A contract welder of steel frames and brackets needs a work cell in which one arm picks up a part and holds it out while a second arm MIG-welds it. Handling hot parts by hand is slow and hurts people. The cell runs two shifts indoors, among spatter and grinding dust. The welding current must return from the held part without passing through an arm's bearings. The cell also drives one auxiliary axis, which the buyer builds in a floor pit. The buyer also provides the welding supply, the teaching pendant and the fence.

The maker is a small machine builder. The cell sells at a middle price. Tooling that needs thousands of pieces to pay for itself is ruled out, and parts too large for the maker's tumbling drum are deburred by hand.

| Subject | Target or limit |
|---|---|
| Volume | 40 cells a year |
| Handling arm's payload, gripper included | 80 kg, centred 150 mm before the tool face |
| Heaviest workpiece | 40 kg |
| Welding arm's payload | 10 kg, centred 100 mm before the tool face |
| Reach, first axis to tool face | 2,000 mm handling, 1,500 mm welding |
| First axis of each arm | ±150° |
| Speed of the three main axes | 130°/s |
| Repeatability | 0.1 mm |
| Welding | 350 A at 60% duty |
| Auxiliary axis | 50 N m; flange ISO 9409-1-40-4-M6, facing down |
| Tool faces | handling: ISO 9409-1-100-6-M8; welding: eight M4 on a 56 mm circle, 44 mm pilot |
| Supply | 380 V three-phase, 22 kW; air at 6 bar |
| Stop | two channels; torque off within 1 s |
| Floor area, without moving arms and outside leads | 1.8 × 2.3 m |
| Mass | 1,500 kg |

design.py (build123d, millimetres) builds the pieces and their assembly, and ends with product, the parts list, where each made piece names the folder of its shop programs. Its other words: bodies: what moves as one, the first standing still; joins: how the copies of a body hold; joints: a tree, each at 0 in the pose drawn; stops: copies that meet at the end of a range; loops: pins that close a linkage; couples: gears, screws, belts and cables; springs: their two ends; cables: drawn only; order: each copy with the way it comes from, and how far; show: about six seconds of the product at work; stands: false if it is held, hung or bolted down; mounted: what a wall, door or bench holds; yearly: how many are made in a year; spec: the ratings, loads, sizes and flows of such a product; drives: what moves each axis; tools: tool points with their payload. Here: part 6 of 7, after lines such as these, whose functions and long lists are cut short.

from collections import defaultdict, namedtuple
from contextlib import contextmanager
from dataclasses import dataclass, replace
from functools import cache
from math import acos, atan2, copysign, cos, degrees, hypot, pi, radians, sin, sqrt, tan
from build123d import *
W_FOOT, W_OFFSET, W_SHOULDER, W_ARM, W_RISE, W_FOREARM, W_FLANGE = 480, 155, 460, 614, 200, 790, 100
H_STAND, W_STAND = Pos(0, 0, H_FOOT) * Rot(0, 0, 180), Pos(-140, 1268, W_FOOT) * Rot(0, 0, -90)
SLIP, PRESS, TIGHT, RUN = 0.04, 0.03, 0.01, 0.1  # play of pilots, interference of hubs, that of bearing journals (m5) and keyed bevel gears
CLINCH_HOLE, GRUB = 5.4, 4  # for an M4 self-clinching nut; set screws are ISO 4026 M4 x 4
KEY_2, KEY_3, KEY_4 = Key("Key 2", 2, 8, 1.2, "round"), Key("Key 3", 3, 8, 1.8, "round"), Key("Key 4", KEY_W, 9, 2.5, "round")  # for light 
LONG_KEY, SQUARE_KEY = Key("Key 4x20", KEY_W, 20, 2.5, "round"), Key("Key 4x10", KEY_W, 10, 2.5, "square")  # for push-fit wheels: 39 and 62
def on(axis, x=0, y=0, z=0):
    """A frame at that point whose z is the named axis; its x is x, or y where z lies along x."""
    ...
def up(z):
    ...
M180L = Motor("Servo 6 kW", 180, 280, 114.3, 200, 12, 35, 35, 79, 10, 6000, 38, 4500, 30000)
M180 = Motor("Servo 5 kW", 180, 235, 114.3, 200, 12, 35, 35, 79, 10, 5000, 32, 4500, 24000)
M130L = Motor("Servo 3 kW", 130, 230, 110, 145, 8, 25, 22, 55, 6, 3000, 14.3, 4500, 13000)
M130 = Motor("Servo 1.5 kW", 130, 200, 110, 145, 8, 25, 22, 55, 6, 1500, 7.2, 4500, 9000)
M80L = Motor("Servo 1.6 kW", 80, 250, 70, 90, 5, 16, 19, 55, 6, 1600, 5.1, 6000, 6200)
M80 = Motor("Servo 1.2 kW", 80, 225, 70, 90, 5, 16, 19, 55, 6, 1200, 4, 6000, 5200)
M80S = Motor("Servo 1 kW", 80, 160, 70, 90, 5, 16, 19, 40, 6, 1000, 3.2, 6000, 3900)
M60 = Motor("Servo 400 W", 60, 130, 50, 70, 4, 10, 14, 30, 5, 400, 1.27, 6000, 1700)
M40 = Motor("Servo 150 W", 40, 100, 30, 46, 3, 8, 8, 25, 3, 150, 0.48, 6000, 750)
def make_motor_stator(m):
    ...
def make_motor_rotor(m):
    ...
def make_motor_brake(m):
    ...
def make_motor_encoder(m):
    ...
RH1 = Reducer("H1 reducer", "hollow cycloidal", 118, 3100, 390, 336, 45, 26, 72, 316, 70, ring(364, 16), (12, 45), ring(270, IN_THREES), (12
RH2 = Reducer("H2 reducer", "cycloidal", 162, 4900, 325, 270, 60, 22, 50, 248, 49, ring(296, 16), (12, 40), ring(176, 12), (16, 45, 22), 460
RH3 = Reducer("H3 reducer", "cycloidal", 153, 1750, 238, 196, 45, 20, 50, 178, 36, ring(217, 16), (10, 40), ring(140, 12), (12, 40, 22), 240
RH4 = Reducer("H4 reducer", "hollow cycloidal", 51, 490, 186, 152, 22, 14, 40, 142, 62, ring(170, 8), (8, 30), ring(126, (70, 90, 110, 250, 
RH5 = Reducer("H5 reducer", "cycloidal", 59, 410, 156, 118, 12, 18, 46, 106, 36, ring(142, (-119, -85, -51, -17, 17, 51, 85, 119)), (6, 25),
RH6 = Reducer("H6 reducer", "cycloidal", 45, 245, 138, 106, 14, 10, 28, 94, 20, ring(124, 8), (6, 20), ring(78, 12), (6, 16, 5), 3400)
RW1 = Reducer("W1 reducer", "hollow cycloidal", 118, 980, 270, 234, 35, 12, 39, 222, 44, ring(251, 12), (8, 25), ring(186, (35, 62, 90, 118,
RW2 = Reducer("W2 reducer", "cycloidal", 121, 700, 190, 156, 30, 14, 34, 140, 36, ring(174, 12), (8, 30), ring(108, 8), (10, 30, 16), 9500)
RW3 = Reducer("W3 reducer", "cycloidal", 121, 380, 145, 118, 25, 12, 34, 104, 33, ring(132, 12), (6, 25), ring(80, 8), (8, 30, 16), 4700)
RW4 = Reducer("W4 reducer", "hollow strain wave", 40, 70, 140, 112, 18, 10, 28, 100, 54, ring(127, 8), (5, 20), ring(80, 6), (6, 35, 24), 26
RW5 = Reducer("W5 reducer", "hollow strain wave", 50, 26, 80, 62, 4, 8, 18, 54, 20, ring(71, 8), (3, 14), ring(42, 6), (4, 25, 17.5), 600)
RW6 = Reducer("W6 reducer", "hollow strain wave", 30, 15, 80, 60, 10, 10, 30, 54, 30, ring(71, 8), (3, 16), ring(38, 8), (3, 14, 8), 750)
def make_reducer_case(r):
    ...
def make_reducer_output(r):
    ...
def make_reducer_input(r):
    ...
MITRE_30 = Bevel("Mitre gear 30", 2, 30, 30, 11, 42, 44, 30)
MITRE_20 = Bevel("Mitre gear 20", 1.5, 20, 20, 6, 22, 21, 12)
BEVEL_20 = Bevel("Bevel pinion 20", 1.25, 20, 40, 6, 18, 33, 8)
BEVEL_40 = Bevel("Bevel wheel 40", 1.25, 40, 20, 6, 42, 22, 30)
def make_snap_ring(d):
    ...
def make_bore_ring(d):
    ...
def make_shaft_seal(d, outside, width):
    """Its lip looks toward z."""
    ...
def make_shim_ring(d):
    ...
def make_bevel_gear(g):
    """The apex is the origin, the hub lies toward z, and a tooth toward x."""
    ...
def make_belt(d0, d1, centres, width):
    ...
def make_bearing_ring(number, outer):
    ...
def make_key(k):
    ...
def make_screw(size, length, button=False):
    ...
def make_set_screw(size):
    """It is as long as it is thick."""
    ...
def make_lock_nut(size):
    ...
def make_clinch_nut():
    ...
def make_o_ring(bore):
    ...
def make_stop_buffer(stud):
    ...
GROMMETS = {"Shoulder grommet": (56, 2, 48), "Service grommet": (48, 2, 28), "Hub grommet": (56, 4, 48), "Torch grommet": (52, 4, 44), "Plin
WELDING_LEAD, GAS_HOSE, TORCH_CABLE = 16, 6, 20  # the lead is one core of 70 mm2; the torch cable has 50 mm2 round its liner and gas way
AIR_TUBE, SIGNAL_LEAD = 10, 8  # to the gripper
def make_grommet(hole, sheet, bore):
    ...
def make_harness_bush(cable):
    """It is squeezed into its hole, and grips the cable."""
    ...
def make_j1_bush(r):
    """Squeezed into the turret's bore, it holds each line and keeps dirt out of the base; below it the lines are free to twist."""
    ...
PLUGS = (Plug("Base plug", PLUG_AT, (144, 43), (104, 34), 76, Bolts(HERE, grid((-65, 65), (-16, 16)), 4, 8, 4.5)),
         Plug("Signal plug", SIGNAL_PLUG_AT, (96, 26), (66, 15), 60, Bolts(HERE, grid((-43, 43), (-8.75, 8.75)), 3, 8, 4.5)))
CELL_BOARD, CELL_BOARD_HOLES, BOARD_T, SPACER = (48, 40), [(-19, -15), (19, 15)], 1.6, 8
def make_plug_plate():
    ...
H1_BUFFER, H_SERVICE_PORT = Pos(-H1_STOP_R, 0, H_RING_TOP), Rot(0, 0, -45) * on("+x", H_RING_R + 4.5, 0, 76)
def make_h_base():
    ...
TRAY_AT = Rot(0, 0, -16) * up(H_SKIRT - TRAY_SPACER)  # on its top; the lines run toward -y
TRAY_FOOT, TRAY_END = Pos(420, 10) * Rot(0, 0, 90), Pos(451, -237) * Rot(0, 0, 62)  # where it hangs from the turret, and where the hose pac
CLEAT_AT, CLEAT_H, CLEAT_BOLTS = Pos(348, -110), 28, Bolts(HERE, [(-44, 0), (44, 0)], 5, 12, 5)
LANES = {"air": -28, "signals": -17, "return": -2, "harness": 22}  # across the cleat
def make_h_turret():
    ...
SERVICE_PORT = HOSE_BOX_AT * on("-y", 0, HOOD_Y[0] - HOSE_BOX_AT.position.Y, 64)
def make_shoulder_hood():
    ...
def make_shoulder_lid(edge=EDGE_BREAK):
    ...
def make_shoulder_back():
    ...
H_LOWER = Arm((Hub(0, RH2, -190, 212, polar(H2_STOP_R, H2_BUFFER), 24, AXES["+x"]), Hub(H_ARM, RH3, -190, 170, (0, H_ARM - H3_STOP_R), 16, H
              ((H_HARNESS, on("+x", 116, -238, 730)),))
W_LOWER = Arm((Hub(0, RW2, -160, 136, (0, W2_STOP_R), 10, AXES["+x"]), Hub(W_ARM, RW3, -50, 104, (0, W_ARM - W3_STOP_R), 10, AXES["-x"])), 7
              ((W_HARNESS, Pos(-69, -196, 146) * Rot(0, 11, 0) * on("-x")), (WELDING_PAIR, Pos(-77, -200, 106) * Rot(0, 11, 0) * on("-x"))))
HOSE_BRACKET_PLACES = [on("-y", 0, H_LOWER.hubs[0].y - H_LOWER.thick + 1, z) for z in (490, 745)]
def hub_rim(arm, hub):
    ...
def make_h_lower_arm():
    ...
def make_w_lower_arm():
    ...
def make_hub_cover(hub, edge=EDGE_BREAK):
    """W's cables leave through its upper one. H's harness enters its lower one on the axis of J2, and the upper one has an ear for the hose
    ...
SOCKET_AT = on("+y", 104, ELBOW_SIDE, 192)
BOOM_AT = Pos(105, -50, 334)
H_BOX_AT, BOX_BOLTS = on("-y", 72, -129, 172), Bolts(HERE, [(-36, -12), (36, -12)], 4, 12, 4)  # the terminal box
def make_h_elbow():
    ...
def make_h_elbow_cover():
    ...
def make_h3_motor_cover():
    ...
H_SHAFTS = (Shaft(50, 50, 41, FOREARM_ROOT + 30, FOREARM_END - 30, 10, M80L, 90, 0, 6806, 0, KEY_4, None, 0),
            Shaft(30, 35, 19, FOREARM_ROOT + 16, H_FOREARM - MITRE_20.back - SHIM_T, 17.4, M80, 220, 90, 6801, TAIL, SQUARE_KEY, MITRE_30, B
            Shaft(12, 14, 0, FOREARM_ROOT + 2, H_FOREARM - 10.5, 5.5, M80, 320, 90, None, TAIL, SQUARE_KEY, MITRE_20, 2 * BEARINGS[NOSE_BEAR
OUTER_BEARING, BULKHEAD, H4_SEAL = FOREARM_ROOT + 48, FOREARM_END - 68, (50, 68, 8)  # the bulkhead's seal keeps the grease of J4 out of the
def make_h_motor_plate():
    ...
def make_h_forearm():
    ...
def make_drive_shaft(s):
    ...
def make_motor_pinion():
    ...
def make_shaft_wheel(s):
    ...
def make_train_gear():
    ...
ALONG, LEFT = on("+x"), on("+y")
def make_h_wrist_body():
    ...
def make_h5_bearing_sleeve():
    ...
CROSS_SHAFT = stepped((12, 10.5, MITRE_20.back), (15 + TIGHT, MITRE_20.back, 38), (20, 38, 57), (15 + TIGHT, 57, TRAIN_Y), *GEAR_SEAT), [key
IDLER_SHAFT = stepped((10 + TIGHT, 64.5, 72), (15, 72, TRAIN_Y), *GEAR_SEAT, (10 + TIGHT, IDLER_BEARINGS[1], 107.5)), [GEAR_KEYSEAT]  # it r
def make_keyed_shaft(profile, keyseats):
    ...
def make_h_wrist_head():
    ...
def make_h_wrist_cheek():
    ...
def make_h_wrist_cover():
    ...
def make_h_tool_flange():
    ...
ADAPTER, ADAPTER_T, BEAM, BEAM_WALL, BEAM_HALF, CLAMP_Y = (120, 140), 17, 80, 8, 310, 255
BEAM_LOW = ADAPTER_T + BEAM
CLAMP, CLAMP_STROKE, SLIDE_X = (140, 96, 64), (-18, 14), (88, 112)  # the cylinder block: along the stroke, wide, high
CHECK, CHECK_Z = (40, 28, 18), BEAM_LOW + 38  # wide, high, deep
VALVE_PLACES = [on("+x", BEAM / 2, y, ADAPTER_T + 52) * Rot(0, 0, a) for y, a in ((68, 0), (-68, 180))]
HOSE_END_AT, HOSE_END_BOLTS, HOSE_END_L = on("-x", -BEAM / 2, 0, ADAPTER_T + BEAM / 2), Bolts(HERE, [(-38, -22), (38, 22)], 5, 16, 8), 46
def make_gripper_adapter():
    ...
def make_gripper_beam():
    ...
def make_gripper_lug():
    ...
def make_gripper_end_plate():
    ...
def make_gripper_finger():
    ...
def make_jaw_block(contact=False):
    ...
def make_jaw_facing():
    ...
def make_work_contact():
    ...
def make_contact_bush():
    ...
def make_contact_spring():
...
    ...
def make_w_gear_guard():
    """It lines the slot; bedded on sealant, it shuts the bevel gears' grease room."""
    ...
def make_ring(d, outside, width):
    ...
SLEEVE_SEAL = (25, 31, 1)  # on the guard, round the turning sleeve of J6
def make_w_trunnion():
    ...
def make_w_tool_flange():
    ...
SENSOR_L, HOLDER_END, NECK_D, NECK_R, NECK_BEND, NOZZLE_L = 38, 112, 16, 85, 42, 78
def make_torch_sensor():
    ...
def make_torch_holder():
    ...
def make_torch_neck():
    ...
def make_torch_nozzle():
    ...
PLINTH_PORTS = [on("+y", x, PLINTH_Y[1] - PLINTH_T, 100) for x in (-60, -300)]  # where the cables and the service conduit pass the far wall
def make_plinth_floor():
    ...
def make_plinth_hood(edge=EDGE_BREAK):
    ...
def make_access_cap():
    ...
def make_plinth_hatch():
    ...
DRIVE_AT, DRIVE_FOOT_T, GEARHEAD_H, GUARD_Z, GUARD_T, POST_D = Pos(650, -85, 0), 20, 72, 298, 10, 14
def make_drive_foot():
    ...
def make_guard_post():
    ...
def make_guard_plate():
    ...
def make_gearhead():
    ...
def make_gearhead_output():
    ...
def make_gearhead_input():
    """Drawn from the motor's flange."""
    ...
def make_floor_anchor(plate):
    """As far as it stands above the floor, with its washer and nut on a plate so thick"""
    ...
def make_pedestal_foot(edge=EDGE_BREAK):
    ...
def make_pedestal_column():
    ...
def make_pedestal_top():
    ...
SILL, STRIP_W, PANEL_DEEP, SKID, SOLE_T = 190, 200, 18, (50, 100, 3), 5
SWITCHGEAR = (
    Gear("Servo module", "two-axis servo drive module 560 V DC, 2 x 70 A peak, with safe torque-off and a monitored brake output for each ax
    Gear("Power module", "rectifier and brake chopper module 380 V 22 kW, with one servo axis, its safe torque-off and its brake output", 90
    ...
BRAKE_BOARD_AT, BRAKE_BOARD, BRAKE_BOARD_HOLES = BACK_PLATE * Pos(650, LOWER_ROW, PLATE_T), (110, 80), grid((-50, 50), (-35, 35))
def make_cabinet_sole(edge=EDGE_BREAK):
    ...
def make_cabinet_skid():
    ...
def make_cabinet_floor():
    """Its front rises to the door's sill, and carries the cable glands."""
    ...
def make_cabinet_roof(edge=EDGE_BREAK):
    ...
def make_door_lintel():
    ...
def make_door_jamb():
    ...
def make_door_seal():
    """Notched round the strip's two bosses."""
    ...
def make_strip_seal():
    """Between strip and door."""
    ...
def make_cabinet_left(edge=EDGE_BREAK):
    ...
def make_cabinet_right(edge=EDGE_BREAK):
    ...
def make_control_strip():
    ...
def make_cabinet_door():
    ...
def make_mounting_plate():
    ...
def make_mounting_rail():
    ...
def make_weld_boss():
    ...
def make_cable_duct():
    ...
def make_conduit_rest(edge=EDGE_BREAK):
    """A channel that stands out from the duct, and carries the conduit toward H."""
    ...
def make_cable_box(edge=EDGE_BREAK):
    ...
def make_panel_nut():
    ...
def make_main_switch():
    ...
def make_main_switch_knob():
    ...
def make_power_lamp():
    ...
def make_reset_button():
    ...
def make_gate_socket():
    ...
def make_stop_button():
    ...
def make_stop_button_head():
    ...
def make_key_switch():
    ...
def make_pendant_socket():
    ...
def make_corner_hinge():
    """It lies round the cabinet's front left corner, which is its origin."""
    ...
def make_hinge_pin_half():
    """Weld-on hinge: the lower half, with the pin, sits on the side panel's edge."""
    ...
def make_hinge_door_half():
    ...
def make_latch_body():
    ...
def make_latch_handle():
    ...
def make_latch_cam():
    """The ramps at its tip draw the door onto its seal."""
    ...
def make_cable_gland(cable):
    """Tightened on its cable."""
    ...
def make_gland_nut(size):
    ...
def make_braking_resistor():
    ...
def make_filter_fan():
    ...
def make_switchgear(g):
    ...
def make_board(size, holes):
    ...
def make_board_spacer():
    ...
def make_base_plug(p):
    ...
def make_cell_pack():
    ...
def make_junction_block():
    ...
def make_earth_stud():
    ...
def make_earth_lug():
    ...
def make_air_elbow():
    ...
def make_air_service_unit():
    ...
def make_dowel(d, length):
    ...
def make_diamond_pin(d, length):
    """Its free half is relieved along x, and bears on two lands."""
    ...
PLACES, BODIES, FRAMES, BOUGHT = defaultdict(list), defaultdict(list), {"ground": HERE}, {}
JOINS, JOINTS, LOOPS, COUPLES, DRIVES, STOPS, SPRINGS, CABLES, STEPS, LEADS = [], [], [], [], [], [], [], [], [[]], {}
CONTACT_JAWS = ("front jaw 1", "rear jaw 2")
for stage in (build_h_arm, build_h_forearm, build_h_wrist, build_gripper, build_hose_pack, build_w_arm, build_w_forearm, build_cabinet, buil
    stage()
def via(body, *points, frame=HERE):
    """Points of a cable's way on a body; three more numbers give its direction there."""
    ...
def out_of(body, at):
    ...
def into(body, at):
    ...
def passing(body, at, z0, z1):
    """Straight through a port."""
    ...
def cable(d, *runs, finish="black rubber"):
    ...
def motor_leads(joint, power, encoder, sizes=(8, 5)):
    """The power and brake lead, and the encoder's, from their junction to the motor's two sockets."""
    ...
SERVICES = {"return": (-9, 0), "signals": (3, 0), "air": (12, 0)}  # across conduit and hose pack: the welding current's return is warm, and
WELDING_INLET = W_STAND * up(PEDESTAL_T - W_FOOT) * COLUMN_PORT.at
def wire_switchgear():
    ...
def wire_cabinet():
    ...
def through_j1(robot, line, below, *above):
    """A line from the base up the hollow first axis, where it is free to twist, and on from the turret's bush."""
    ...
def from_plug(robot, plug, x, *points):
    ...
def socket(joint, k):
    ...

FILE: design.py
def wire_h():
    turret, arm, elbow, hand, tool = "H turret", "H lower arm", "H elbow", "H hand", "H tool"
    (shoulder, hub), ((_, elbow_port),) = H_LOWER.hubs, H_LOWER.ports

    def from_conduit(line, *points):
        place = Pos(*SERVICES[line])
        return into("ground", PLINTH_PORTS[1] * Rot(0, 0, 180) * place * up(-10)) + passing("ground", H_STAND * H_SERVICE_PORT * place, 10, -26) + via("ground", *points, frame=H_STAND)

    def along_tray(line):
        return passing(turret, TRAY_AT * CLEAT_AT * on("-y", LANES[line], 0, CLEAT_H / 2), -10, 10)

    def to_hose(line, bend, angle):
        return along_tray(line) + via(turret, bend) + into(turret, TRAY_AT * TRAY_END * Rot(0, 0, angle) * on("+x", 29, 0, 24))

    through_j1("H", "H1 motor", from_plug("H", 0, -30, (-97, 25, 57)), via(turret, (7, 1, 459), (247, -2, 516)), socket("H1", 0))
    through_j1("H", "H2 motor", from_plug("H", 0, 38, (-70, -10, 40)), via(turret, (77, 16, 402), (133, 100, 429)), socket("H2", 0))
    through_j1("H", "H1 encoder", from_plug("H", 1, -12, (-70, 44, 70)), via(turret, (20, 28, 470), (130, 50, 505)), socket("H1", 1))
    through_j1("H", "H2 encoder", from_plug("H", 1, -2, (-17, 21, 71)), via(turret, (60, 24, 335), (129, 61, 341), (170, 199, 371)), socket("H2", 1))
    # The harness rises between hub and hose pack, enters the lower arm on the axis of J2, and has a loop of slack for J3
    through_j1("H", "harness", from_plug("H", 0, -2, (-78, 3, 53)), via(turret, (35, -14, 431), (154, -2, 442), (252, 28, 334), (320, 16, 265), (359, -47, 235)), along_tray("harness"),
               via(turret, (309, -287, 255), (323, -313, 355)), via(arm, (0, 0, 1, 0.75, 0.45, -1), frame=hub_rim(H_LOWER, shoulder)),
               via(arm, (36, -247, 41), (65, -243, 135), (12, -243, 294, 0, 0, 1), (-21, -239, 610, 0, 0, 1)), passing(arm, elbow_port, -17, 8), via(arm, (312, -243, 752)),
               via(elbow, (412, -248, 50), (300, -262, 166), (116, -252, 174, -3, 2, 0)), into(elbow, H_BOX_AT * up(40)))
    through_j1("H", "return", from_conduit("return", (32, -67, 66)), via(turret, (75, -21, 394), (170, -5, 369), (222, 13, 312), (320, -14, 253)), to_hose("return", (298, -308, 226), 118))
    through_j1("H", "air", from_conduit("air", (78, 0, 35)), via(turret, (-31, -12, 409), (-127, 28, 380)), passing(turret, SERVICE_PORT * Pos(6, -5), -2, 8))
    through_j1("H", "signals", from_conduit("signals", (22, -25, 34)), via(turret, (-44, 0, 342), (-135, 16, 348)), passing(turret, SERVICE_PORT * Pos(-5, -6), -2, 8))
    cable(AIR_TUBE, passing(turret, SERVICE_PORT * Pos(5, 6), 8, -2), via(turret, (-125, 22, 427), (51, -32, 440), (250, -9, 326), (310, -16, 268)), to_hose("air", (276, -372, 227), 178))
    cable(SIGNAL_LEAD, passing(turret, SERVICE_PORT * Pos(-6, 5), 8, -2), via(turret, (-154, 17, 433), (63, -34, 447), (249, -43, 312), (309, -32, 248)), to_hose("signals", (282, -328, 226), 153))
    for joint, ways in {"H3": ([(62, -129, 158, 0, 1, 0), (62, -79, 120), (50, 0, 107), (22, 92, 122)], [(73, -129, 154, 0, 1, 0), (74, -90, 117), (64, 0, 106), (24, 140, 100)]),
                        "H4": ([(68, -129, 188, 0, 1, 0), (61, -78, 224), (50, -40, 219.5, 0, 1, 0), (40, 50, 219.5, 0, 1, 0), (16, 83, 242)], [(80, -129, 188, 0, 1, 0), (76, -90, 212), (62, -40, 220, 0, 1, 0), (52, 50, 220, 0, 1, 0), (0, 104, 232)]),
                        "H5": ([(56, -129, 170, 0, 1, 0), (68, -79, 117), (29, -55, 97)], [(56, -129, 182, 0, 1, 0), (10, -96, 159), (-22, -76, 103)]),
                        "H6": ([(86, -129, 162, 0, 1, 0), (88, -79, 125), (78, 0, 110), (37, 37, 91)], [(90, -129, 174, 0, 1, 0), (100, -87, 129), (92, 10, 112), (40, 64, 80), (-20, 48, 96)])}.items():
        motor_leads(joint, *(via(elbow, *points) for points in ways), (7, 5))
    cable(4, via(elbow, (95, -129, 168, 0, 1, 0), (96, -112, 165), (112, -84, 122), (112, 0, 112), (108, 84, 124), (104, 92, 172, 0, 0, 1)), passing(elbow, SOCKET_AT, -20, 0))  # tool socket

    # The hose pack starts on the tray, under the axis of J2 and outside the lower arm's plane, so that its first bow bends alike at both ends of the range, on 3 diameters. It slides in its ring.
    clamps = [*(at * LOW_CLAMP for at in HOSE_BRACKET_PLACES), hub_rim(H_LOWER, hub) * TOP_CLAMP]
    balls = [Location(Plane(p, z_dir=(40, 0, -68))) for p in ((800, -230, 378), (840, -230, 310))]
    cable(HOSE_D, out_of(turret, TRAY_AT * TRAY_END * up(HOSE_END_L)), via(arm, (11, -369, 16), (-3, -367, 174), (-86, -355, 334)),
          *(via(arm, (0, 0, HOSE_OFF, 0, 1, 0), frame=at) for at in clamps), via(elbow, (-145, -307, 406), (-100, -217, 468), (29, -104, 449), (208, -87, 410)),
          via(elbow, (0, 0, HOSE_OFF, 0, -1, 0), frame=BOOM_AT * RING_AT), via(elbow, (497, -97, 597), (602, -193, 617), (712, -241, 528)),
          *(via(elbow, (0, 0, z, 0, 0, 1), frame=at) for at, z in zip(balls, (-26, 26))), via(hand, (13, -245, 16), (159, -222, 19)), into(tool, ALONG * HOSE_END_AT * up(HOSE_END_L)))
    for at in balls:  # the hose's two ball protectors
        cable(72, via(elbow, (0, 0, -16, 0, 0, 1), (0, 0, 16, 0, 0, 1), frame=at))


def wire_gripper():
    tool = "H tool"
    for s, valve, jaw, contact in zip((1, -1), VALVE_PLACES, ("front jaw 2", "rear jaw 1"), CONTACT_JAWS):
        side, run = CLAMP_Y - CLAMP[1] / 2, lambda *points, body=tool: via(body, *([v * s if k % 3 == 1 else v for k, v in enumerate(p)] for p in points), frame=ALONG)
        cable(8, run((-74, 28, 50, 0, 1, 0), (-79, 125, 51, 0, 1, 0), (-40, 164, 50, 1, 0, 0), (40, 164, 50, 1, 0, 0), (80, 144, 27), (68, 91, 13), (56, 70, 47, 0, 0, 1)))  # air to the valve
        cable(4, run((-60, 28, 64, 0, 1, 0), (-60, 144, 64, 0, 1, 0), (-40, 164, 64, 1, 0, 0), (36, 164, 64, 1, 0, 0)), into(tool, ALONG * valve * on("+x", 56, 0, 16)))  # its coils
        cable(8, out_of(tool, ALONG * valve * Pos(-17, s * 12, 40)), run((118, 83, 89), (64, 140, 119), (34, side - CHECK[2], CHECK_Z, 0, 1, 0)))  # from the valve to both sides of the pistons
        cable(8, out_of(tool, ALONG * valve * Pos(-17, -s * 12, 40)), run((121, 85, 63), (86, 142, 122), (58, side - CHECK[2], CHECK_Z, 0, 1, 0)))
        cable(5, run((-78, 27, 66, 0, 1, 0.3), (-40, side, 140, 0, 1, 0)))  # the clamp's switches
        cable(4, run((-68, 25, 71, 0, 1, 0.6), (-40, 150, 160), (0, side, BEAM_LOW + CLAMP[2] + 3.5, 0, 1, 0), (0, CLAMP_Y - 12, BEAM_LOW + CLAMP[2] + 3.5, 0, 1, 0)))  # part sensor
        for y in (-20, 20):  # loops to the slide's switches
            cable(6, run((CLAMP[0] / 2 - 2, CLAMP_Y + y, BEAM_LOW, 1, 0, -0.6), (SLIDE_X[1], CLAMP_Y + y, 86, 1, 0, 0), (144, CLAMP_Y + y, 118)), run((SLIDE_X[1], CLAMP_Y + y, 150, -1, 0, 0), body=jaw))
        cable(14, out_of(LEADS[contact][0], LEADS[contact][1][0]), run((-150, 212, 104), (-112, 112, 48), (-66, 22, 36, 0.2, -1, 0)))  # the welding current's return, 50 mm2, with slack for the jaw's stroke


def wire_w():
    turret, arm, elbow, fork = "W turret", "W lower arm", "W elbow", "W wrist"
    through_j1("W", "W1 motor", from_plug("W", 0, -26, (-51, 22, 181)), via(turret, (1, 50, 429), (-34, 128, 466)), socket("W1", 0))
    through_j1("W", "W2 motor", from_plug("W", 0, -42, (-39, 18, 154)), via(turret, (13, 40, 399), (25, 124, 413)), socket("W2", 0))
    through_j1("W", "W1 encoder", from_plug("W", 1, -2, (-45, 2, 133)), via(turret, (7, 27, 445), (-22, 125, 491)), socket("W1", 1))
    through_j1("W", "W2 encoder", from_plug("W", 1, -12, (-29, 21, 130)), via(turret, (10, 50, 381), (30, 169, 416)), socket("W2", 1))
    # Harness, welding lead and gas hose run side by side, with a loop of slack for the whole range of J2
    hub, ((_, harness), (_, welding)) = hub_rim(W_LOWER, W_LOWER.hubs[1]), W_LOWER.ports
    through_j1("W", "harness", from_plug("W", 0, -2, (-61, 2, 164)), via(turret, (5, -20, 486), (-30, -75, 530), (-150, -125, 520), (-244, -165, 400), (-126, -206, 332)), passing(arm, harness, 8, -17),
               via(arm, (35, -156, 271), (-21, -116, 383), (-17, -94, 454), (-7, -80, 551)), via(arm, (-10, 0, 3, 0, 0.7, 1), frame=hub), via(elbow, (-24, -225, 100), (50, -175, 180), (138, -120, 135)), passing(elbow, W_ELBOW_PORT, 8, -94))
    lead, gas, feeder = Pos(-GAS_HOSE / 2, 0), Pos(WELDING_LEAD / 2, 0), FEEDER_AT.position.Y - FEEDER[1] / 2
    through_j1("W", "welding", passing("ground", WELDING_INLET * lead, 24, -20) + via("ground", (4, -11, -320, 0, 0, 1), frame=W_STAND),
               via(turret, (10, -69, 469), (-29, -121, 495), (-122, -138, 486), (-188, -179, 391), (-117, -265, 357)), passing(arm, welding * lead, 8, -17),
               via(arm, (38, -182, 247), (-20, -144, 362), (15, -91, 485), (11, -81, 562)), via(arm, (8, 0, 3, 0, 0.7, 1), frame=hub), via(elbow, (0, -200, 75), (14, -140, 156), (0, feeder, 175, 0, 1, 0)))
    through_j1("W", "gas", passing("ground", WELDING_INLET * gas, 24, -20) + via("ground", (17, 2, -320, 0, 0, 1), frame=W_STAND),
               via(turret, (21, -39, 410), (-2, -120, 465), (-120, -148, 476), (-178, -189, 397), (-63, -227, 364)), passing(arm, welding * gas, 8, -17),
               via(arm, (-5, -164, 226), (36, -144, 373), (29, -90, 491), (23, -74, 550)), via(arm, (20, 0, 3, 0, 0.7, 1), frame=hub), via(elbow, (12, -193, 71), (28, -140, 156), (18, feeder, 175, 0, 1, 0)))
    motor_leads("W3", via(elbow, (136, 78, 57, 0, 0, -1), (76, 104, -30), (23, 152, -83)), via(elbow, (148, 78, 57, 0, 0, -1), (80, 124, -30), (19, 190, -69)), (7, 5))
    motor_leads("W4", via(elbow, (180, 90, 100, 0, 1, 0), (186, 170, 109)), via(elbow, (196, 90, 100, 0, 1, 0), (214, 158, 128)), (6, 4))
    cable(6, via(elbow, (124, 80, 66, -1, 0, 0), (50, 96, 76), (20, 92, 117), (10, 70, 124, 0, -1, 0)))  # feeder

    def through_j4(start, rise, y, z, *onward):
        """From the terminal box, beside the torch cable, and into the motors' cover."""
        return (via(elbow, (124, *start, -1, 0, 0), *rise, (72, y, W_RISE + z, 1, 0, 0)) + via(fork, (-528, y, z, 1, 0, 0))
                + passing(fork, LEAD_HOLE_AT * Pos(0.8 * z, 2 * (y - 14)), 0, -37) + via(fork, *onward))

    motor_leads("W5", through_j4((68, 74), [(63, 67, 82), (46, 63, 122), (41, 29, 167)], 16, -3, (-335, 8, 34), (-260, 35, 9)),
                through_j4((68, 82), [(61, 65, 93), (52, 62, 123), (46, 12, 163)], 12, -9, (-307, 13, 24), (-270, -8, 22)), (5, 4))
    motor_leads("W6", through_j4((76, 74), [(60, 79, 83), (47, 68, 125), (44, 32, 181)], 16, 3, (-265, 10, 31), (-194, 37, 26)),
                through_j4((76, 82), [(48, 68, 77), (60, 73, 162), (47, 32, 176)], 12, 9, (-248, 40, 31), (-190, -4, 0)), (5, 4))
    # Torch cable, from the feeder through J4 and J6: welding current, wire, gas, and the collision sensor's two cores
    outlet = FEEDER_AT.position.X + FEEDER[0] / 2 + 4
    cable(3, via(elbow, (124, 60, 80, -1, 0, 0), (58, 72, 88), (37, 54, 152), (43, 33, 194), (outlet - 2, 12, W_RISE, 0, -1, 0)))
    # Its slack for the whole range of J5 lies in an S between the cheeks
    cable(TORCH_CABLE, via(elbow, (outlet, 0, W_RISE, 1, 0, 0)), via(fork, (-560, 0, 0, 1, 0, 0)), passing(fork, CABLE_GUIDE_AT, 0, -37),
          via(fork, (-206, 0, -50, 1, 0, 0), (-158, -3, -30, 1, -0.15, 1), (-138, -10, 18, 0, -0.15, 1), (-138, -11, 25, 0, -0.15, 1), (-118, -16, 73, 1, -0.05, 1), (-70, -14, 93, 1, 0.1, 0)),
          via("W hand", (-75, -8, -16, 6, 1.1, 5), (-31, -2, 0, 1, 0.1, 0), (10, 0, 0, 1, 0, 0)), via("W tool", (SENSOR_L, 0, 0, 1, 0, 0)))


for stage in (wire_switchgear, wire_cabinet, wire_h, wire_gripper, wire_w):
    stage()


def copies(name, piece):
    return [place * piece for place in PLACES[name]]


if __name__ == "__main__":
    assembly = Compound(children=[
        PLACES["Plinth floor"][0] * make_plinth_floor(),  # Plinth floor-1
        *copies("Dowel 12x30", make_dowel(12, 30)),  # Dowel 12x30
        *copies("Diamond pin 12x30", make_diamond_pin(12, 30)),  # Diamond pin 12x30
        PLACES["H base"][0] * make_h_base(),  # H base-1
        PLACES["Harness bush 34"][0] * make_harness_bush(34),  # Harness bush 34-1
        *copies("Plug plate", make_plug_plate()),  # Plug plate
        *copies("Earth stud", make_earth_stud()),  # Earth stud
        *copies("Earth lug", make_earth_lug()),  # Earth lug
        *copies("Lock nut M6", make_lock_nut(6)),  # Lock nut M6
        *copies("Base plug", make_base_plug(PLUGS[0])),  # Base plug
        *copies("Signal plug", make_base_plug(PLUGS[1])),  # Signal plug
        *copies("Encoder cells", make_cell_pack()),  # Encoder cells
        *copies("Board spacer", make_board_spacer()),  # Board spacer
        *copies("Battery board", make_board(CELL_BOARD, CELL_BOARD_HOLES)),  # Battery board
        PLACES["Plinth hood"][0] * make_plinth_hood(),  # Plinth hood-1
        *copies("Clinch nut", make_clinch_nut()),  # Clinch nut
        *copies("Plinth grommet", make_grommet(*GROMMETS["Plinth grommet"])),  # Plinth grommet
        *copies("Access cap", make_access_cap()),  # Access cap
        *copies("Stop buffer M24", make_stop_buffer(24)),  # Stop buffer M24
        PLACES["Plinth hatch"][0] * make_plinth_hatch(),  # Plinth hatch-1
        PLACES["H1 reducer case"][0] * make_reducer_case(RH1),  # H1 reducer case-1
        PLACES["H1 reducer output"][0] * make_reducer_output(RH1),  # H1 reducer output-1
        PLACES["H turret"][0] * make_h_turret(),  # H turret-1
        *copies("Grease plug", make_set_screw(10)),  # Grease plug
        PLACES["Servo 5 kW stator"][0] * make_motor_stator(M180),  # Servo 5 kW stator-1
        PLACES["Servo 5 kW rotor"][0] * make_motor_rotor(M180),  # Servo 5 kW rotor-1
        PLACES["Servo 5 kW brake"][0] * make_motor_brake(M180),  # Servo 5 kW brake-1
        PLACES["Servo 5 kW encoder"][0] * make_motor_encoder(M180),  # Servo 5 kW encoder-1
        PLACES["H1 reducer input"][0] * make_reducer_input(RH1),  # H1 reducer input-1
        PLACES["H1 cable bush"][0] * make_j1_bush(RH1),  # H1 cable bush-1
        PLACES["Cable tray"][0] * make_cable_tray(),  # Cable tray-1
        PLACES["Cable cleat"][0] * make_cable_cleat(),  # Cable cleat-1
        *copies("O-ring 14", make_o_ring(14)),  # O-ring 14
        PLACES["Shoulder hood"][0] * make_shoulder_hood(),  # Shoulder hood-1
        *copies("Weld boss", make_weld_boss()),  # Weld boss
        PLACES["Shoulder back"][0] * make_shoulder_back(),  # Shoulder back-1
        PLACES["Shoulder grommet"][0] * make_grommet(*GROMMETS["Shoulder grommet"]),  # Shoulder grommet-1
        PLACES["Service grommet"][0] * make_grommet(*GROMMETS["Service grommet"]),  # Service grommet-1
        PLACES["Hose junction"][0] * make_hose_junction(),  # Hose junction-1
        PLACES["O-ring 271"][0] * make_o_ring(271),  # O-ring 271-1
        PLACES["H2 reducer case"][0] * make_reducer_case(RH2),  # H2 reducer case-1
        PLACES["H2 reducer output"][0] * make_reducer_output(RH2),  # H2 reducer output-1
        PLACES["O-ring 65"][0] * make_o_ring(65),  # O-ring 65-1
        *copies("O-ring 117", make_o_ring(117)),  # O-ring 117
        PLACES["Servo 6 kW stator"][0] * make_motor_stator(M180L),  # Servo 6 kW stator-1
        PLACES["Servo 6 kW rotor"][0] * make_motor_rotor(M180L),  # Servo 6 kW rotor-1
        PLACES["Servo 6 kW brake"][0] * make_motor_brake(M180L),  # Servo 6 kW brake-1
        PLACES["Servo 6 kW encoder"][0] * make_motor_encoder(M180L),  # Servo 6 kW encoder-1
        PLACES["H2 reducer input"][0] * make_reducer_input(RH2),  # H2 reducer input-1
        PLACES["Shoulder lid"][0] * make_shoulder_lid(),  # Shoulder lid-1
        PLACES["H lower arm"][0] * make_h_lower_arm(),  # H lower arm-1
        *copies("Stop buffer M16", make_stop_buffer(16)),  # Stop buffer M16
        PLACES["Harness bush 24"][0] * make_harness_bush(24),  # Harness bush 24-1
        PLACES["H elbow"][0] * make_h_elbow(),  # H elbow-1
        *copies("Terminal box", make_terminal_box()),  # Terminal box
        PLACES["O-ring 197"][0] * make_o_ring(197),  # O-ring 197-1
        PLACES["H3 reducer case"][0] * make_reducer_case(RH3),  # H3 reducer case-1
        PLACES["H3 reducer output"][0] * make_reducer_output(RH3),  # H3 reducer output-1
        *copies("O-ring 55", make_o_ring(55)),  # O-ring 55
        *copies("O-ring 113", make_o_ring(113)),  # O-ring 113
        PLACES["Servo 3 kW stator"][0] * make_motor_stator(M130L),  # Servo 3 kW stator-1
        PLACES["Servo 3 kW rotor"][0] * make_motor_rotor(M130L),  # Servo 3 kW rotor-1
        PLACES["Servo 3 kW brake"][0] * make_motor_brake(M130L),  # Servo 3 kW brake-1
        PLACES["Servo 3 kW encoder"][0] * make_motor_encoder(M130L),  # Servo 3 kW encoder-1
        PLACES["H3 reducer input"][0] * make_reducer_input(RH3),  # H3 reducer input-1
        PLACES["Tool socket"][0] * make_tool_socket(),  # Tool socket-1
        PLACES["H3 motor cover"][0] * make_h3_motor_cover(),  # H3 motor cover-1
        PLACES["H2 hub cover"][0] * make_hub_cover(H_LOWER.hubs[0]),  # H2 hub cover-1
        PLACES["H3 hub cover"][0] * make_hub_cover(H_LOWER.hubs[1]),  # H3 hub cover-1
        PLACES["H forearm"][0] * make_h_forearm(),  # H forearm-1
        PLACES["H4 shaft"][0] * make_drive_shaft(H_SHAFTS[0]),  # H4 shaft-1
        PLACES["Bearing 6910 outer ring"][0] * make_bearing_ring(6910, outer=True),  # Bearing 6910 outer ring-1
        PLACES["Bearing 6910 inner ring"][0] * make_bearing_ring(6910, outer=False),  # Bearing 6910 inner ring-1
        *copies("Key 4", make_key(KEY_4)),  # Key 4
        PLACES["H4 wheel"][0] * make_shaft_wheel(H_SHAFTS[0]),  # H4 wheel-1
        PLACES["H4 shaft seal"][0] * make_shaft_seal(*H4_SEAL),  # H4 shaft seal-1
        PLACES["O-ring 153"][0] * make_o_ring(153),  # O-ring 153-1
        PLACES["H4 reducer case"][0] * make_reducer_case(RH4),  # H4 reducer case-1
        PLACES["H4 reducer output"][0] * make_reducer_output(RH4),  # H4 reducer output-1
        PLACES["H4 reducer input"][0] * make_reducer_input(RH4),  # H4 reducer input-1
        PLACES["O-ring 80"][0] * make_o_ring(80),  # O-ring 80-1
        PLACES["H5 shaft"][0] * make_drive_shaft(H_SHAFTS[1]),  # H5 shaft-1
        PLACES["H5 bearing sleeve"][0] * make_h5_bearing_sleeve(),  # H5 bearing sleeve-1
        PLACES["Bearing 6006 outer ring"][0] * make_bearing_ring(6006, outer=True),  # Bearing 6006 outer ring-1
        PLACES["Bearing 6006 inner ring"][0] * make_bearing_ring(6006, outer=False),  # Bearing 6006 inner ring-1
        *copies("Mitre gear 30", make_bevel_gear(MITRE_30)),  # Mitre gear 30
        PLACES["H6 shaft"][0] * make_drive_shaft(H_SHAFTS[2]),  # H6 shaft-1
        PLACES["Bearing 6801 outer ring"][0] * make_bearing_ring(6801, outer=True),  # Bearing 6801 outer ring-1
        *copies("Bearing 6901 outer ring", make_bearing_ring(6901, outer=True)),  # Bearing 6901 outer ring
        PLACES["Bearing 6801 inner ring"][0] * make_bearing_ring(6801, outer=False),  # Bearing 6801 inner ring-1
        *copies("Bearing 6901 inner ring", make_bearing_ring(6901, outer=False)),  # Bearing 6901 inner ring
        *copies("Shim ring 12", make_shim_ring(12)),  # Shim ring 12
        *copies("Mitre gear 20", make_bevel_gear(MITRE_20)),  # Mitre gear 20
        PLACES["H wrist body"][0] * make_h_wrist_body(),  # H wrist body-1
        PLACES["Bearing 6806 outer ring"][0] * make_bearing_ring(6806, outer=True),  # Bearing 6806 outer ring-1
        PLACES["Bearing 6806 inner ring"][0] * make_bearing_ring(6806, outer=False),  # Bearing 6806 inner ring-1
        PLACES["Shim ring 30"][0] * make_shim_ring(30),  # Shim ring 30-1

        *copies("Key 4x10", make_key(SQUARE_KEY)),  # Key 4x10
        PLACES["H5 wheel"][0] * make_shaft_wheel(H_SHAFTS[1]),  # H5 wheel-1
        PLACES["Snap ring 30"][0] * make_snap_ring(30),  # Snap ring 30-1
        PLACES["H6 wheel"][0] * make_shaft_wheel(H_SHAFTS[2]),  # H6 wheel-1
        *copies("Snap ring 12", make_snap_ring(12)),  # Snap ring 12
        PLACES["H motor plate"][0] * make_h_motor_plate(),  # H motor plate-1
        PLACES["Servo 1.6 kW stator"][0] * make_motor_stator(M80L),  # Servo 1.6 kW stator-1
        PLACES["Servo 1.6 kW rotor"][0] * make_motor_rotor(M80L),  # Servo 1.6 kW rotor-1
        PLACES["Servo 1.6 kW brake"][0] * make_motor_brake(M80L),  # Servo 1.6 kW brake-1
        PLACES["Servo 1.6 kW encoder"][0] * make_motor_encoder(M80L),  # Servo 1.6 kW encoder-1
        *copies("O-ring 73", make_o_ring(73)),  # O-ring 73
        *copies("Motor pinion", make_motor_pinion()),  # Motor pinion
        *copies("Set screw, thread lock", make_set_screw(GRUB)),  # Set screw, thread lock
        *copies("Servo 1.2 kW stator", make_motor_stator(M80)),  # Servo 1.2 kW stator
        *copies("Servo 1.2 kW rotor", make_motor_rotor(M80)),  # Servo 1.2 kW rotor
        *copies("Servo 1.2 kW brake", make_motor_brake(M80)),  # Servo 1.2 kW brake
        *copies("Servo 1.2 kW encoder", make_motor_encoder(M80)),  # Servo 1.2 kW encoder
        PLACES["H elbow cover"][0] * make_h_elbow_cover(),  # H elbow cover-1
        *copies("O-ring 119", make_o_ring(119)),  # O-ring 119
        PLACES["H5 reducer case"][0] * make_reducer_case(RH5),  # H5 reducer case-1
        PLACES["H5 reducer output"][0] * make_reducer_output(RH5),  # H5 reducer output-1
        PLACES["H5 reducer input"][0] * make_reducer_input(RH5),  # H5 reducer input-1
        *copies("Cross shaft", make_keyed_shaft(*CROSS_SHAFT)),  # Cross shaft
        *copies("Bearing 6202 outer ring", make_bearing_ring(6202, outer=True)),  # Bearing 6202 outer ring
        *copies("Bearing 6202 inner ring", make_bearing_ring(6202, outer=False)),  # Bearing 6202 inner ring
        *copies("Key 4x20", make_key(LONG_KEY)),  # Key 4x20
        *copies("Bore ring 35", make_bore_ring(35)),  # Bore ring 35
        PLACES["H wrist head"][0] * make_h_wrist_head(),  # H wrist head-1
        *copies("Dowel 4x10", make_dowel(4, 10)),  # Dowel 4x10
        *copies("Diamond pin 4x10", make_diamond_pin(4, 10)),  # Diamond pin 4x10
        PLACES["Bearing 6809 outer ring"][0] * make_bearing_ring(6809, outer=True),  # Bearing 6809 outer ring-1
        PLACES["Bearing 6809 inner ring"][0] * make_bearing_ring(6809, outer=False),  # Bearing 6809 inner ring-1
        PLACES["Idler shaft"][0] * make_keyed_shaft(*IDLER_SHAFT),  # Idler shaft-1
        *copies("Bearing 6000 outer ring", make_bearing_ring(6000, outer=True)),  # Bearing 6000 outer ring
        *copies("Bearing 6000 inner ring", make_bearing_ring(6000, outer=False)),  # Bearing 6000 inner ring
        *copies("Train gear", make_train_gear()),  # Train gear
        PLACES["H wrist cover"][0] * make_h_wrist_cover(),  # H wrist cover-1
        PLACES["Dowel 6x20"][0] * make_dowel(6, 20),  # Dowel 6x20-1
        *copies("Diamond pin 6x20", make_diamond_pin(6, 20)),  # Diamond pin 6x20
        PLACES["H wrist cheek"][0] * make_h_wrist_cheek(),  # H wrist cheek-1
        PLACES["O-ring 107"][0] * make_o_ring(107),  # O-ring 107-1
        PLACES["H6 reducer case"][0] * make_reducer_case(RH6),  # H6 reducer case-1
        PLACES["H6 reducer output"][0] * make_reducer_output(RH6),  # H6 reducer output-1
        PLACES["H6 reducer input"][0] * make_reducer_input(RH6),  # H6 reducer input-1
        PLACES["O-ring 40"][0] * make_o_ring(40),  # O-ring 40-1
        PLACES["H tool flange"][0] * make_h_tool_flange(),  # H tool flange-1
        PLACES["Dowel 8x16"][0] * make_dowel(8, 16),  # Dowel 8x16-1
        PLACES["Gripper adapter"][0] * make_gripper_adapter(),  # Gripper adapter-1
        PLACES["Gripper beam"][0] * make_gripper_beam(),  # Gripper beam-1
        *copies("Gripper lug", make_gripper_lug()),  # Gripper lug
        *copies("Hose end", make_hose_end()),  # Hose end
        *copies("Solenoid valve", make_solenoid_valve()),  # Solenoid valve
        *copies("Clamp cylinder", make_clamp_cylinder()),  # Clamp cylinder
        *copies("Clamp check valve", make_clamp_check()),  # Clamp check valve
        *copies("Clamp slide", make_clamp_slide()),  # Clamp slide
        *copies("Part sensor", make_part_sensor()),  # Part sensor
        *copies("Sensor plunger", make_sensor_plunger()),  # Sensor plunger
        *copies("Gripper finger", make_gripper_finger()),  # Gripper finger
        *copies("Jaw block", make_jaw_block()),  # Jaw block
        *copies("Jaw facing", make_jaw_facing()),  # Jaw facing
        *copies("Jaw sleeve", make_jaw_sleeve()),  # Jaw sleeve
        *copies("Contact jaw", make_jaw_block(contact=True)),  # Contact jaw
        *copies("Contact bush", make_contact_bush()),  # Contact bush
        *copies("Contact spring", make_contact_spring()),  # Contact spring
        *copies("Work contact", make_work_contact()),  # Work contact
        *copies("Welding lug", make_welding_lug()),  # Welding lug
        *copies("Gripper end plate", make_gripper_end_plate()),  # Gripper end plate
        *copies("Hose bracket", make_hose_bracket()),  # Hose bracket
        *copies("Hose clamp", make_hose_clamp(84)),  # Hose clamp
        *copies("Boom block", make_boom_block()),  # Boom block
        PLACES["Hose boom"][0] * make_hose_boom(),  # Hose boom-1
        PLACES["Ring bracket"][0] * make_ring_bracket(),  # Ring bracket-1
        *copies("Lock nut M8", make_lock_nut(8)),  # Lock nut M8
        PLACES["Hose ring"][0] * make_hose_clamp(116),  # Hose ring-1
        PLACES["Pedestal foot"][0] * make_pedestal_foot(),  # Pedestal foot-1
        PLACES["Pedestal column"][0] * make_pedestal_column(),  # Pedestal column-1
        PLACES["Pedestal top"][0] * make_pedestal_top(),  # Pedestal top-1
        *copies("Harness bush 22", make_harness_bush(22)),  # Harness bush 22
        PLACES["O-ring 38"][0] * make_o_ring(38),  # O-ring 38-1
        PLACES["W1 cable bush"][0] * make_j1_bush(RW1),  # W1 cable bush-1
        PLACES["W base"][0] * make_w_base(),  # W base-1
        PLACES["W1 reducer case"][0] * make_reducer_case(RW1),  # W1 reducer case-1
        PLACES["W1 reducer output"][0] * make_reducer_output(RW1),  # W1 reducer output-1
        PLACES["W turret"][0] * make_w_turret(),  # W turret-1
        *copies("Servo 1.5 kW stator", make_motor_stator(M130)),  # Servo 1.5 kW stator
        *copies("Servo 1.5 kW rotor", make_motor_rotor(M130)),  # Servo 1.5 kW rotor
        *copies("Servo 1.5 kW brake", make_motor_brake(M130)),  # Servo 1.5 kW brake
        *copies("Servo 1.5 kW encoder", make_motor_encoder(M130)),  # Servo 1.5 kW encoder
        PLACES["W1 reducer input"][0] * make_reducer_input(RW1),  # W1 reducer input-1
        PLACES["O-ring 157"][0] * make_o_ring(157),  # O-ring 157-1
        PLACES["W2 reducer case"][0] * make_reducer_case(RW2),  # W2 reducer case-1
        PLACES["W2 reducer output"][0] * make_reducer_output(RW2),  # W2 reducer output-1
        PLACES["W2 reducer input"][0] * make_reducer_input(RW2),  # W2 reducer input-1
        PLACES["W lower arm"][0] * make_w_lower_arm(),  # W lower arm-1
        *copies("Stop buffer M10", make_stop_buffer(10)),  # Stop buffer M10
        *copies("Harness bush 18", make_harness_bush(18)),  # Harness bush 18
        PLACES["W elbow"][0] * make_w_elbow(),  # W elbow-1
        PLACES["W3 reducer case"][0] * make_reducer_case(RW3),  # W3 reducer case-1
        PLACES["W3 reducer output"][0] * make_reducer_output(RW3),  # W3 reducer output-1
        *copies("O-ring 50", make_o_ring(50)),  # O-ring 50
        PLACES["Servo 1 kW stator"][0] * make_motor_stator(M80S),  # Servo 1 kW stator-1
        PLACES["Servo 1 kW rotor"][0] * make_motor_rotor(M80S),  # Servo 1 kW rotor-1
        PLACES["Servo 1 kW brake"][0] * make_motor_brake(M80S),  # Servo 1 kW brake-1
        PLACES["Servo 1 kW encoder"][0] * make_motor_encoder(M80S),  # Servo 1 kW encoder-1
        PLACES["W3 reducer input"][0] * make_reducer_input(RW3),  # W3 reducer input-1
        PLACES["W2 hub cover"][0] * make_hub_cover(W_LOWER.hubs[0]),  # W2 hub cover-1
        PLACES["W3 hub cover"][0] * make_hub_cover(W_LOWER.hubs[1]),  # W3 hub cover-1
        PLACES["Hub grommet"][0] * make_grommet(*GROMMETS["Hub grommet"]),  # Hub grommet-1
        PLACES["W4 reducer case"][0] * make_reducer_case(RW4),  # W4 reducer case-1
        PLACES["W4 reducer output"][0] * make_reducer_output(RW4),  # W4 reducer output-1
        PLACES["W4 reducer input"][0] * make_reducer_input(RW4),  # W4 reducer input-1
        PLACES["W4 pulley"][0] * make_w4_pulley(),  # W4 pulley-1
        PLACES["Tension plate 60"][0] * make_tension_plate(M60),  # Tension plate 60-1
        PLACES["Servo 400 W stator"][0] * make_motor_stator(M60),  # Servo 400 W stator-1
        PLACES["Servo 400 W rotor"][0] * make_motor_rotor(M60),  # Servo 400 W rotor-1
        PLACES["Servo 400 W brake"][0] * make_motor_brake(M60),  # Servo 400 W brake-1
        PLACES["Servo 400 W encoder"][0] * make_motor_encoder(M60),  # Servo 400 W encoder-1
        PLACES["Motor pulley 60"][0] * make_motor_pulley(M60),  # Motor pulley 60-1
        PLACES["W4 belt"][0] * make_belt(PULLEY_5M[48], PULLEY_5M[24], W4_CENTRES, 12),  # W4 belt-1
        PLACES["W feeder bracket"][0] * make_w_feeder_bracket(),  # W feeder bracket-1
        PLACES["Torch grommet"][0] * make_grommet(*GROMMETS["Torch grommet"]),  # Torch grommet-1
        PLACES["Wire feeder"][0] * make_wire_feeder(),  # Wire feeder-1
        PLACES["Feeder door"][0] * make_feeder_door(),  # Feeder door-1
        PLACES["Feed rolls"][0] * make_feed_rolls(),  # Feed rolls-1
        PLACES["W forearm tube"][0] * make_w_forearm_tube(),  # W forearm tube-1
        PLACES["W fork"][0] * make_w_fork(),  # W fork-1
        PLACES["W wrist housing"][0] * make_w_wrist(),  # W wrist housing-1
        PLACES["W gear guard"][0] * make_w_gear_guard(),  # W gear guard-1
        PLACES["Sleeve seal"][0] * make_ring(*SLEEVE_SEAL),  # Sleeve seal-1
        PLACES["W trunnion"][0] * make_w_trunnion(),  # W trunnion-1
        PLACES["Bearing 6805 outer ring"][0] * make_bearing_ring(6805, outer=True),  # Bearing 6805 outer ring-1
        PLACES["Bearing 6805 inner ring"][0] * make_bearing_ring(6805, outer=False),  # Bearing 6805 inner ring-1
        PLACES["W cross shaft"][0] * make_keyed_shaft(*W_CROSS_SHAFT),  # W cross shaft-1
        PLACES["Bearing 6200 outer ring"][0] * make_bearing_ring(6200, outer=True),  # Bearing 6200 outer ring-1
        PLACES["Bearing 6200 inner ring"][0] * make_bearing_ring(6200, outer=False),  # Bearing 6200 inner ring-1
        PLACES["Key 2"][0] * make_key(KEY_2),  # Key 2-1
        PLACES["Key 3"][0] * make_key(KEY_3),  # Key 3-1
        PLACES["Bevel pinion 20"][0] * make_bevel_gear(BEVEL_20),  # Bevel pinion 20-1
        PLACES["W5 reducer case"][0] * make_reducer_case(RW5),  # W5 reducer case-1
        PLACES["W5 reducer output"][0] * make_reducer_output(RW5),  # W5 reducer output-1
        PLACES["W5 reducer input"][0] * make_reducer_input(RW5),  # W5 reducer input-1
        PLACES["W5 pulley"][0] * make_w5_pulley(),  # W5 pulley-1
        PLACES["Needle bearing"][0] * make_ring(NEEDLES[0] + SLIP, *NEEDLES[1:]),  # Needle bearing-1
        PLACES["W6 pulley"][0] * make_w6_pulley(),  # W6 pulley-1
        *copies("Tension plate 40", make_tension_plate(M40)),  # Tension plate 40
        *copies("Servo 150 W stator", make_motor_stator(M40)),  # Servo 150 W stator
        *copies("Servo 150 W rotor", make_motor_rotor(M40)),  # Servo 150 W rotor
        *copies("Servo 150 W brake", make_motor_brake(M40)),  # Servo 150 W brake
        *copies("Servo 150 W encoder", make_motor_encoder(M40)),  # Servo 150 W encoder
        *copies("Motor pulley 40", make_motor_pulley(M40)),  # Motor pulley 40
        PLACES["W5 belt"][0] * make_belt(PULLEY_3M[40], PULLEY_3M[24], -W5_MOTOR.position.X, 9),  # W5 belt-1
        PLACES["W6 belt"][0] * make_belt(PULLEY_3M[24], PULLEY_3M[24], -W6_MOTOR.position.X, 9),  # W6 belt-1
        PLACES["Cable guide bush"][0] * make_ring(*GUIDE_BUSH),  # Cable guide bush-1
        PLACES["W motor cover"][0] * make_w_motor_cover(),  # W motor cover-1
        PLACES["W neck cover"][0] * make_w_neck_cover(),  # W neck cover-1
        PLACES["W side cover"][0] * make_w_side_cover(),  # W side cover-1
        PLACES["W6 reducer case"][0] * make_reducer_case(RW6),  # W6 reducer case-1
        PLACES["W6 reducer output"][0] * make_reducer_output(RW6),  # W6 reducer output-1
        PLACES["W6 reducer input"][0] * make_reducer_input(RW6),  # W6 reducer input-1
        PLACES["Bevel wheel 40"][0] * make_bevel_gear(BEVEL_40),  # Bevel wheel 40-1
        PLACES["W tool flange"][0] * make_w_tool_flange(),  # W tool flange-1
        PLACES["Torch sensor"][0] * make_torch_sensor(),  # Torch sensor-1
        PLACES["Torch holder"][0] * make_torch_holder(),  # Torch holder-1
        PLACES["Torch neck"][0] * make_torch_neck(),  # Torch neck-1
        PLACES["Torch nozzle"][0] * make_torch_nozzle(),  # Torch nozzle-1
        PLACES["Cabinet sole"][0] * make_cabinet_sole(),  # Cabinet sole-1
        *copies("Cabinet skid", make_cabinet_skid()),  # Cabinet skid
        PLACES["Cabinet floor"][0] * make_cabinet_floor(),  # Cabinet floor-1
        PLACES["Cabinet roof"][0] * make_cabinet_roof(),  # Cabinet roof-1
        *copies("Mounting rail", make_mounting_rail()),  # Mounting rail
        PLACES["Cabinet left side"][0] * make_cabinet_left(),  # Cabinet left side-1
        PLACES["Cabinet right side"][0] * make_cabinet_right(),  # Cabinet right side-1
        PLACES["Door lintel"][0] * make_door_lintel(),  # Door lintel-1
        *copies("Door jamb", make_door_jamb()),  # Door jamb
        PLACES["Cable duct"][0] * make_cable_duct(),  # Cable duct-1
        PLACES["Conduit rest"][0] * make_conduit_rest(),  # Conduit rest-1
        PLACES["Cable box"][0] * make_cable_box(),  # Cable box-1
        *copies("Door hinge pin", make_hinge_pin_half()),  # Door hinge pin
        *copies("Floor anchor", make_floor_anchor(SOLE_T)),  # Floor anchor
        *copies("Harness junction", make_junction_block()),  # Harness junction
        *copies("Signal grommet", make_grommet(*GROMMETS["Signal grommet"])),  # Signal grommet
        PLACES["Hose grommet"][0] * make_grommet(*GROMMETS["Hose grommet"]),  # Hose grommet-1
        PLACES["Air elbow"][0] * make_air_elbow(),  # Air elbow-1
        *copies("Panel nut", make_panel_nut()),  # Panel nut
        PLACES["Air service unit"][0] * make_air_service_unit(),  # Air service unit-1
        PLACES["Mounting plate"][0] * make_mounting_plate(),  # Mounting plate-1
        *copies("Servo module", make_switchgear(SWITCHGEAR[0])),  # Servo module
        PLACES["Power module"][0] * make_switchgear(SWITCHGEAR[1]),  # Power module-1
        PLACES["Controller"][0] * make_switchgear(SWITCHGEAR[2]),  # Controller-1
        PLACES["Line filter"][0] * make_switchgear(SWITCHGEAR[3]),  # Line filter-1
        *copies("Contactor", make_switchgear(SWITCHGEAR[4])),  # Contactor
        PLACES["Safety relay"][0] * make_switchgear(SWITCHGEAR[5]),  # Safety relay-1
        PLACES["Earth bar"][0] * make_switchgear(SWITCHGEAR[6]),  # Earth bar-1
        PLACES["Power supply"][0] * make_switchgear(SWITCHGEAR[7]),  # Power supply-1
        PLACES["Feeder drive"][0] * make_switchgear(SWITCHGEAR[8]),  # Feeder drive-1
        PLACES["Brake board"][0] * make_board(BRAKE_BOARD, BRAKE_BOARD_HOLES),  # Brake board-1
        PLACES["Door seal"][0] * make_door_seal(),  # Door seal-1
        PLACES["Cable gland 28"][0] * make_cable_gland(28),  # Cable gland 28-1
        PLACES["Cable gland 10"][0] * make_cable_gland(10),  # Cable gland 10-1
        *copies("Cable gland 14", make_cable_gland(14)),  # Cable gland 14
        *copies("Cable gland 18", make_cable_gland(18)),  # Cable gland 18
        *copies("Gland nut M32", make_gland_nut(32)),  # Gland nut M32
        PLACES["Gland nut M40"][0] * make_gland_nut(40),  # Gland nut M40-1
        PLACES["Reset button"][0] * make_reset_button(),  # Reset button-1
        PLACES["Gate socket"][0] * make_gate_socket(),  # Gate socket-1
        PLACES["Braking resistor"][0] * make_braking_resistor(),  # Braking resistor-1
        PLACES["Cabinet door"][0] * make_cabinet_door(),  # Cabinet door-1
        *copies("Door hinge eye", make_hinge_door_half()),  # Door hinge eye
        PLACES["Latch body"][0] * make_latch_body(),  # Latch body-1
        PLACES["Latch handle"][0] * make_latch_handle(),  # Latch handle-1
        PLACES["Latch cam"][0] * make_latch_cam(),  # Latch cam-1
        PLACES["Control strip"][0] * make_control_strip(),  # Control strip-1
        PLACES["Strip seal"][0] * make_strip_seal(),  # Strip seal-1
        PLACES["Main switch"][0] * make_main_switch(),  # Main switch-1
        PLACES["Main switch knob"][0] * make_main_switch_knob(),  # Main switch knob-1
        PLACES["Power lamp"][0] * make_power_lamp(),  # Power lamp-1
        PLACES["Stop button"][0] * make_stop_button(),  # Stop button-1
        PLACES["Stop button head"][0] * make_stop_button_head(),  # Stop button head-1
        PLACES["Key switch"][0] * make_key_switch(),  # Key switch-1
        PLACES["Pendant socket"][0] * make_pendant_socket(),  # Pendant socket-1
        *copies("Corner hinge", make_corner_hinge()),  # Corner hinge
        PLACES["Inlet fan"][0] * make_filter_fan(),  # Inlet fan-1
        PLACES["Outlet fan"][0] * make_filter_fan(),  # Outlet fan-1
        PLACES["Drive foot"][0] * make_drive_foot(),  # Drive foot-1
        *copies("Guard post", make_guard_post()),  # Guard post
        *copies("Floor anchor long", make_floor_anchor(DRIVE_FOOT_T)),  # Floor anchor long
        PLACES["Gearhead"][0] * make_gearhead(),  # Gearhead-1
        PLACES["Gearhead output"][0] * make_gearhead_output(),  # Gearhead output-1
        PLACES["Gearhead input"][0] * make_gearhead_input(),  # Gearhead input-1
        PLACES["Guard plate"][0] * make_guard_plate(),  # Guard plate-1
        *copies("Cap screw M20x50, thread lock", make_screw(20, 50)),  # Cap screw M20x50, thread lock
        *copies("Cap screw M4x8, thread lock", make_screw(4, 8)),  # Cap screw M4x8, thread lock
        *copies("Cap screw M3x8, thread lock", make_screw(3, 8)),  # Cap screw M3x8, thread lock
        *copies("Cap screw M3x6, thread lock", make_screw(3, 6)),  # Cap screw M3x6, thread lock
        *copies("Cap screw M5x12, thread lock", make_screw(5, 12)),  # Cap screw M5x12, thread lock
        *copies("Button screw M6x12, thread lock", make_screw(6, 12, button=True)),  # Button screw M6x12, thread lock
        *copies("Button screw M4x8, thread lock", make_screw(4, 8, button=True)),  # Button screw M4x8, thread lock
        *copies("Cap screw M12x45, thread lock", make_screw(12, 45)),  # Cap screw M12x45, thread lock
        *copies("Cap screw M12x35, thread lock", make_screw(12, 35)),  # Cap screw M12x35, thread lock
        *copies("Cap screw M12x30, thread lock", make_screw(12, 30)),  # Cap screw M12x30, thread lock
        *copies("Button screw M5x12, thread lock", make_screw(5, 12, button=True)),  # Button screw M5x12, thread lock
        *copies("Cap screw M6x20, thread lock", make_screw(6, 20)),  # Cap screw M6x20, thread lock
        *copies("Cap screw M12x40, thread lock", make_screw(12, 40)),  # Cap screw M12x40, thread lock
        *copies("Cap screw M16x45, thread lock", make_screw(16, 45)),  # Cap screw M16x45, thread lock
        *copies("Cap screw M4x12, thread lock", make_screw(4, 12)),  # Cap screw M4x12, thread lock
        *copies("Cap screw M8x25, thread lock", make_screw(8, 25)),  # Cap screw M8x25, thread lock
        *copies("Cap screw M10x40, thread lock", make_screw(10, 40)),  # Cap screw M10x40, thread lock
        *copies("Button screw M5x12, nylon patch", make_screw(5, 12, button=True)),  # Button screw M5x12, nylon patch
        *copies("Cap screw M8x30, thread lock", make_screw(8, 30)),  # Cap screw M8x30, thread lock
        *copies("Cap screw M8x45, thread lock", make_screw(8, 45)),  # Cap screw M8x45, thread lock
        *copies("Cap screw M5x16, thread lock", make_screw(5, 16)),  # Cap screw M5x16, thread lock
        *copies("Cap screw M6x25, thread lock", make_screw(6, 25)),  # Cap screw M6x25, thread lock
        *copies("Cap screw M10x25, thread lock", make_screw(10, 25)),  # Cap screw M10x25, thread lock
        *copies("Cap screw M6x16, thread lock", make_screw(6, 16)),  # Cap screw M6x16, thread lock
        *copies("Cap screw M8x20, thread lock", make_screw(8, 20)),  # Cap screw M8x20, thread lock
        *copies("Cap screw M8x16, thread lock", make_screw(8, 16)),  # Cap screw M8x16, thread lock
        *copies("Cap screw M4x40, thread lock", make_screw(4, 40)),  # Cap screw M4x40, thread lock
        *copies("Cap screw M8x60, thread lock", make_screw(8, 60)),  # Cap screw M8x60, thread lock
        *copies("Cap screw M8x50, thread lock", make_screw(8, 50)),  # Cap screw M8x50, thread lock
        *copies("Cap screw M8x35, thread lock", make_screw(8, 35)),  # Cap screw M8x35, thread lock
        *copies("Cap screw M16x40, thread lock", make_screw(16, 40)),  # Cap screw M16x40, thread lock
        *copies("Cap screw M10x30, thread lock", make_screw(10, 30)),  # Cap screw M10x30, thread lock
        *copies("Cap screw M5x20, thread lock", make_screw(5, 20)),  # Cap screw M5x20, thread lock
        *copies("Cap screw M4x10, thread lock", make_screw(4, 10)),  # Cap screw M4x10, thread lock
        *copies("Cap screw M4x16, nylon patch", make_screw(4, 16)),  # Cap screw M4x16, nylon patch
        *copies("Cap screw M4x16, thread lock", make_screw(4, 16)),  # Cap screw M4x16, thread lock
        *copies("Cap screw M6x35, thread lock", make_screw(6, 35)),  # Cap screw M6x35, thread lock
        *copies("Cap screw M5x30, thread lock", make_screw(5, 30)),  # Cap screw M5x30, thread lock
        *copies("Button screw M3x6, thread lock", make_screw(3, 6, button=True)),  # Button screw M3x6, thread lock
        PLACES["Cap screw M6x30, thread lock"][0] * make_screw(6, 30),  # Cap screw M6x30, thread lock-1
        *copies("Cap screw M3x14, thread lock", make_screw(3, 14)),  # Cap screw M3x14, thread lock
        *copies("Cap screw M4x25, thread lock", make_screw(4, 25)),  # Cap screw M4x25, thread lock
        *copies("Cap screw M3x16, thread lock", make_screw(3, 16)),  # Cap screw M3x16, thread lock
        *copies("Cap screw M4x8, nylon patch", make_screw(4, 8)),  # Cap screw M4x8, nylon patch
        PLACES["Button screw M5x10, thread lock"][0] * make_screw(5, 10, button=True),  # Button screw M5x10, thread lock-1
        *copies("Cap screw M4x10, nylon patch", make_screw(4, 10)),  # Cap screw M4x10, nylon patch
    ])

WHITE, GREEN, BLACK, GREY, ALLOY = "#d2d2d4 paint", "#9cbb22 paint", "#1c1c1e paint", "#bcc0c0 paint", "aluminium"
IRON, CAST_ALLOY, PLATE, SHEET, BAR_ALLOY, GEAR_STEEL = "ductile iron", "aluminium A356", "mild steel S235", "steel DC01", "aluminium 6061-T6", "case-hardening steel 16MnCr5"
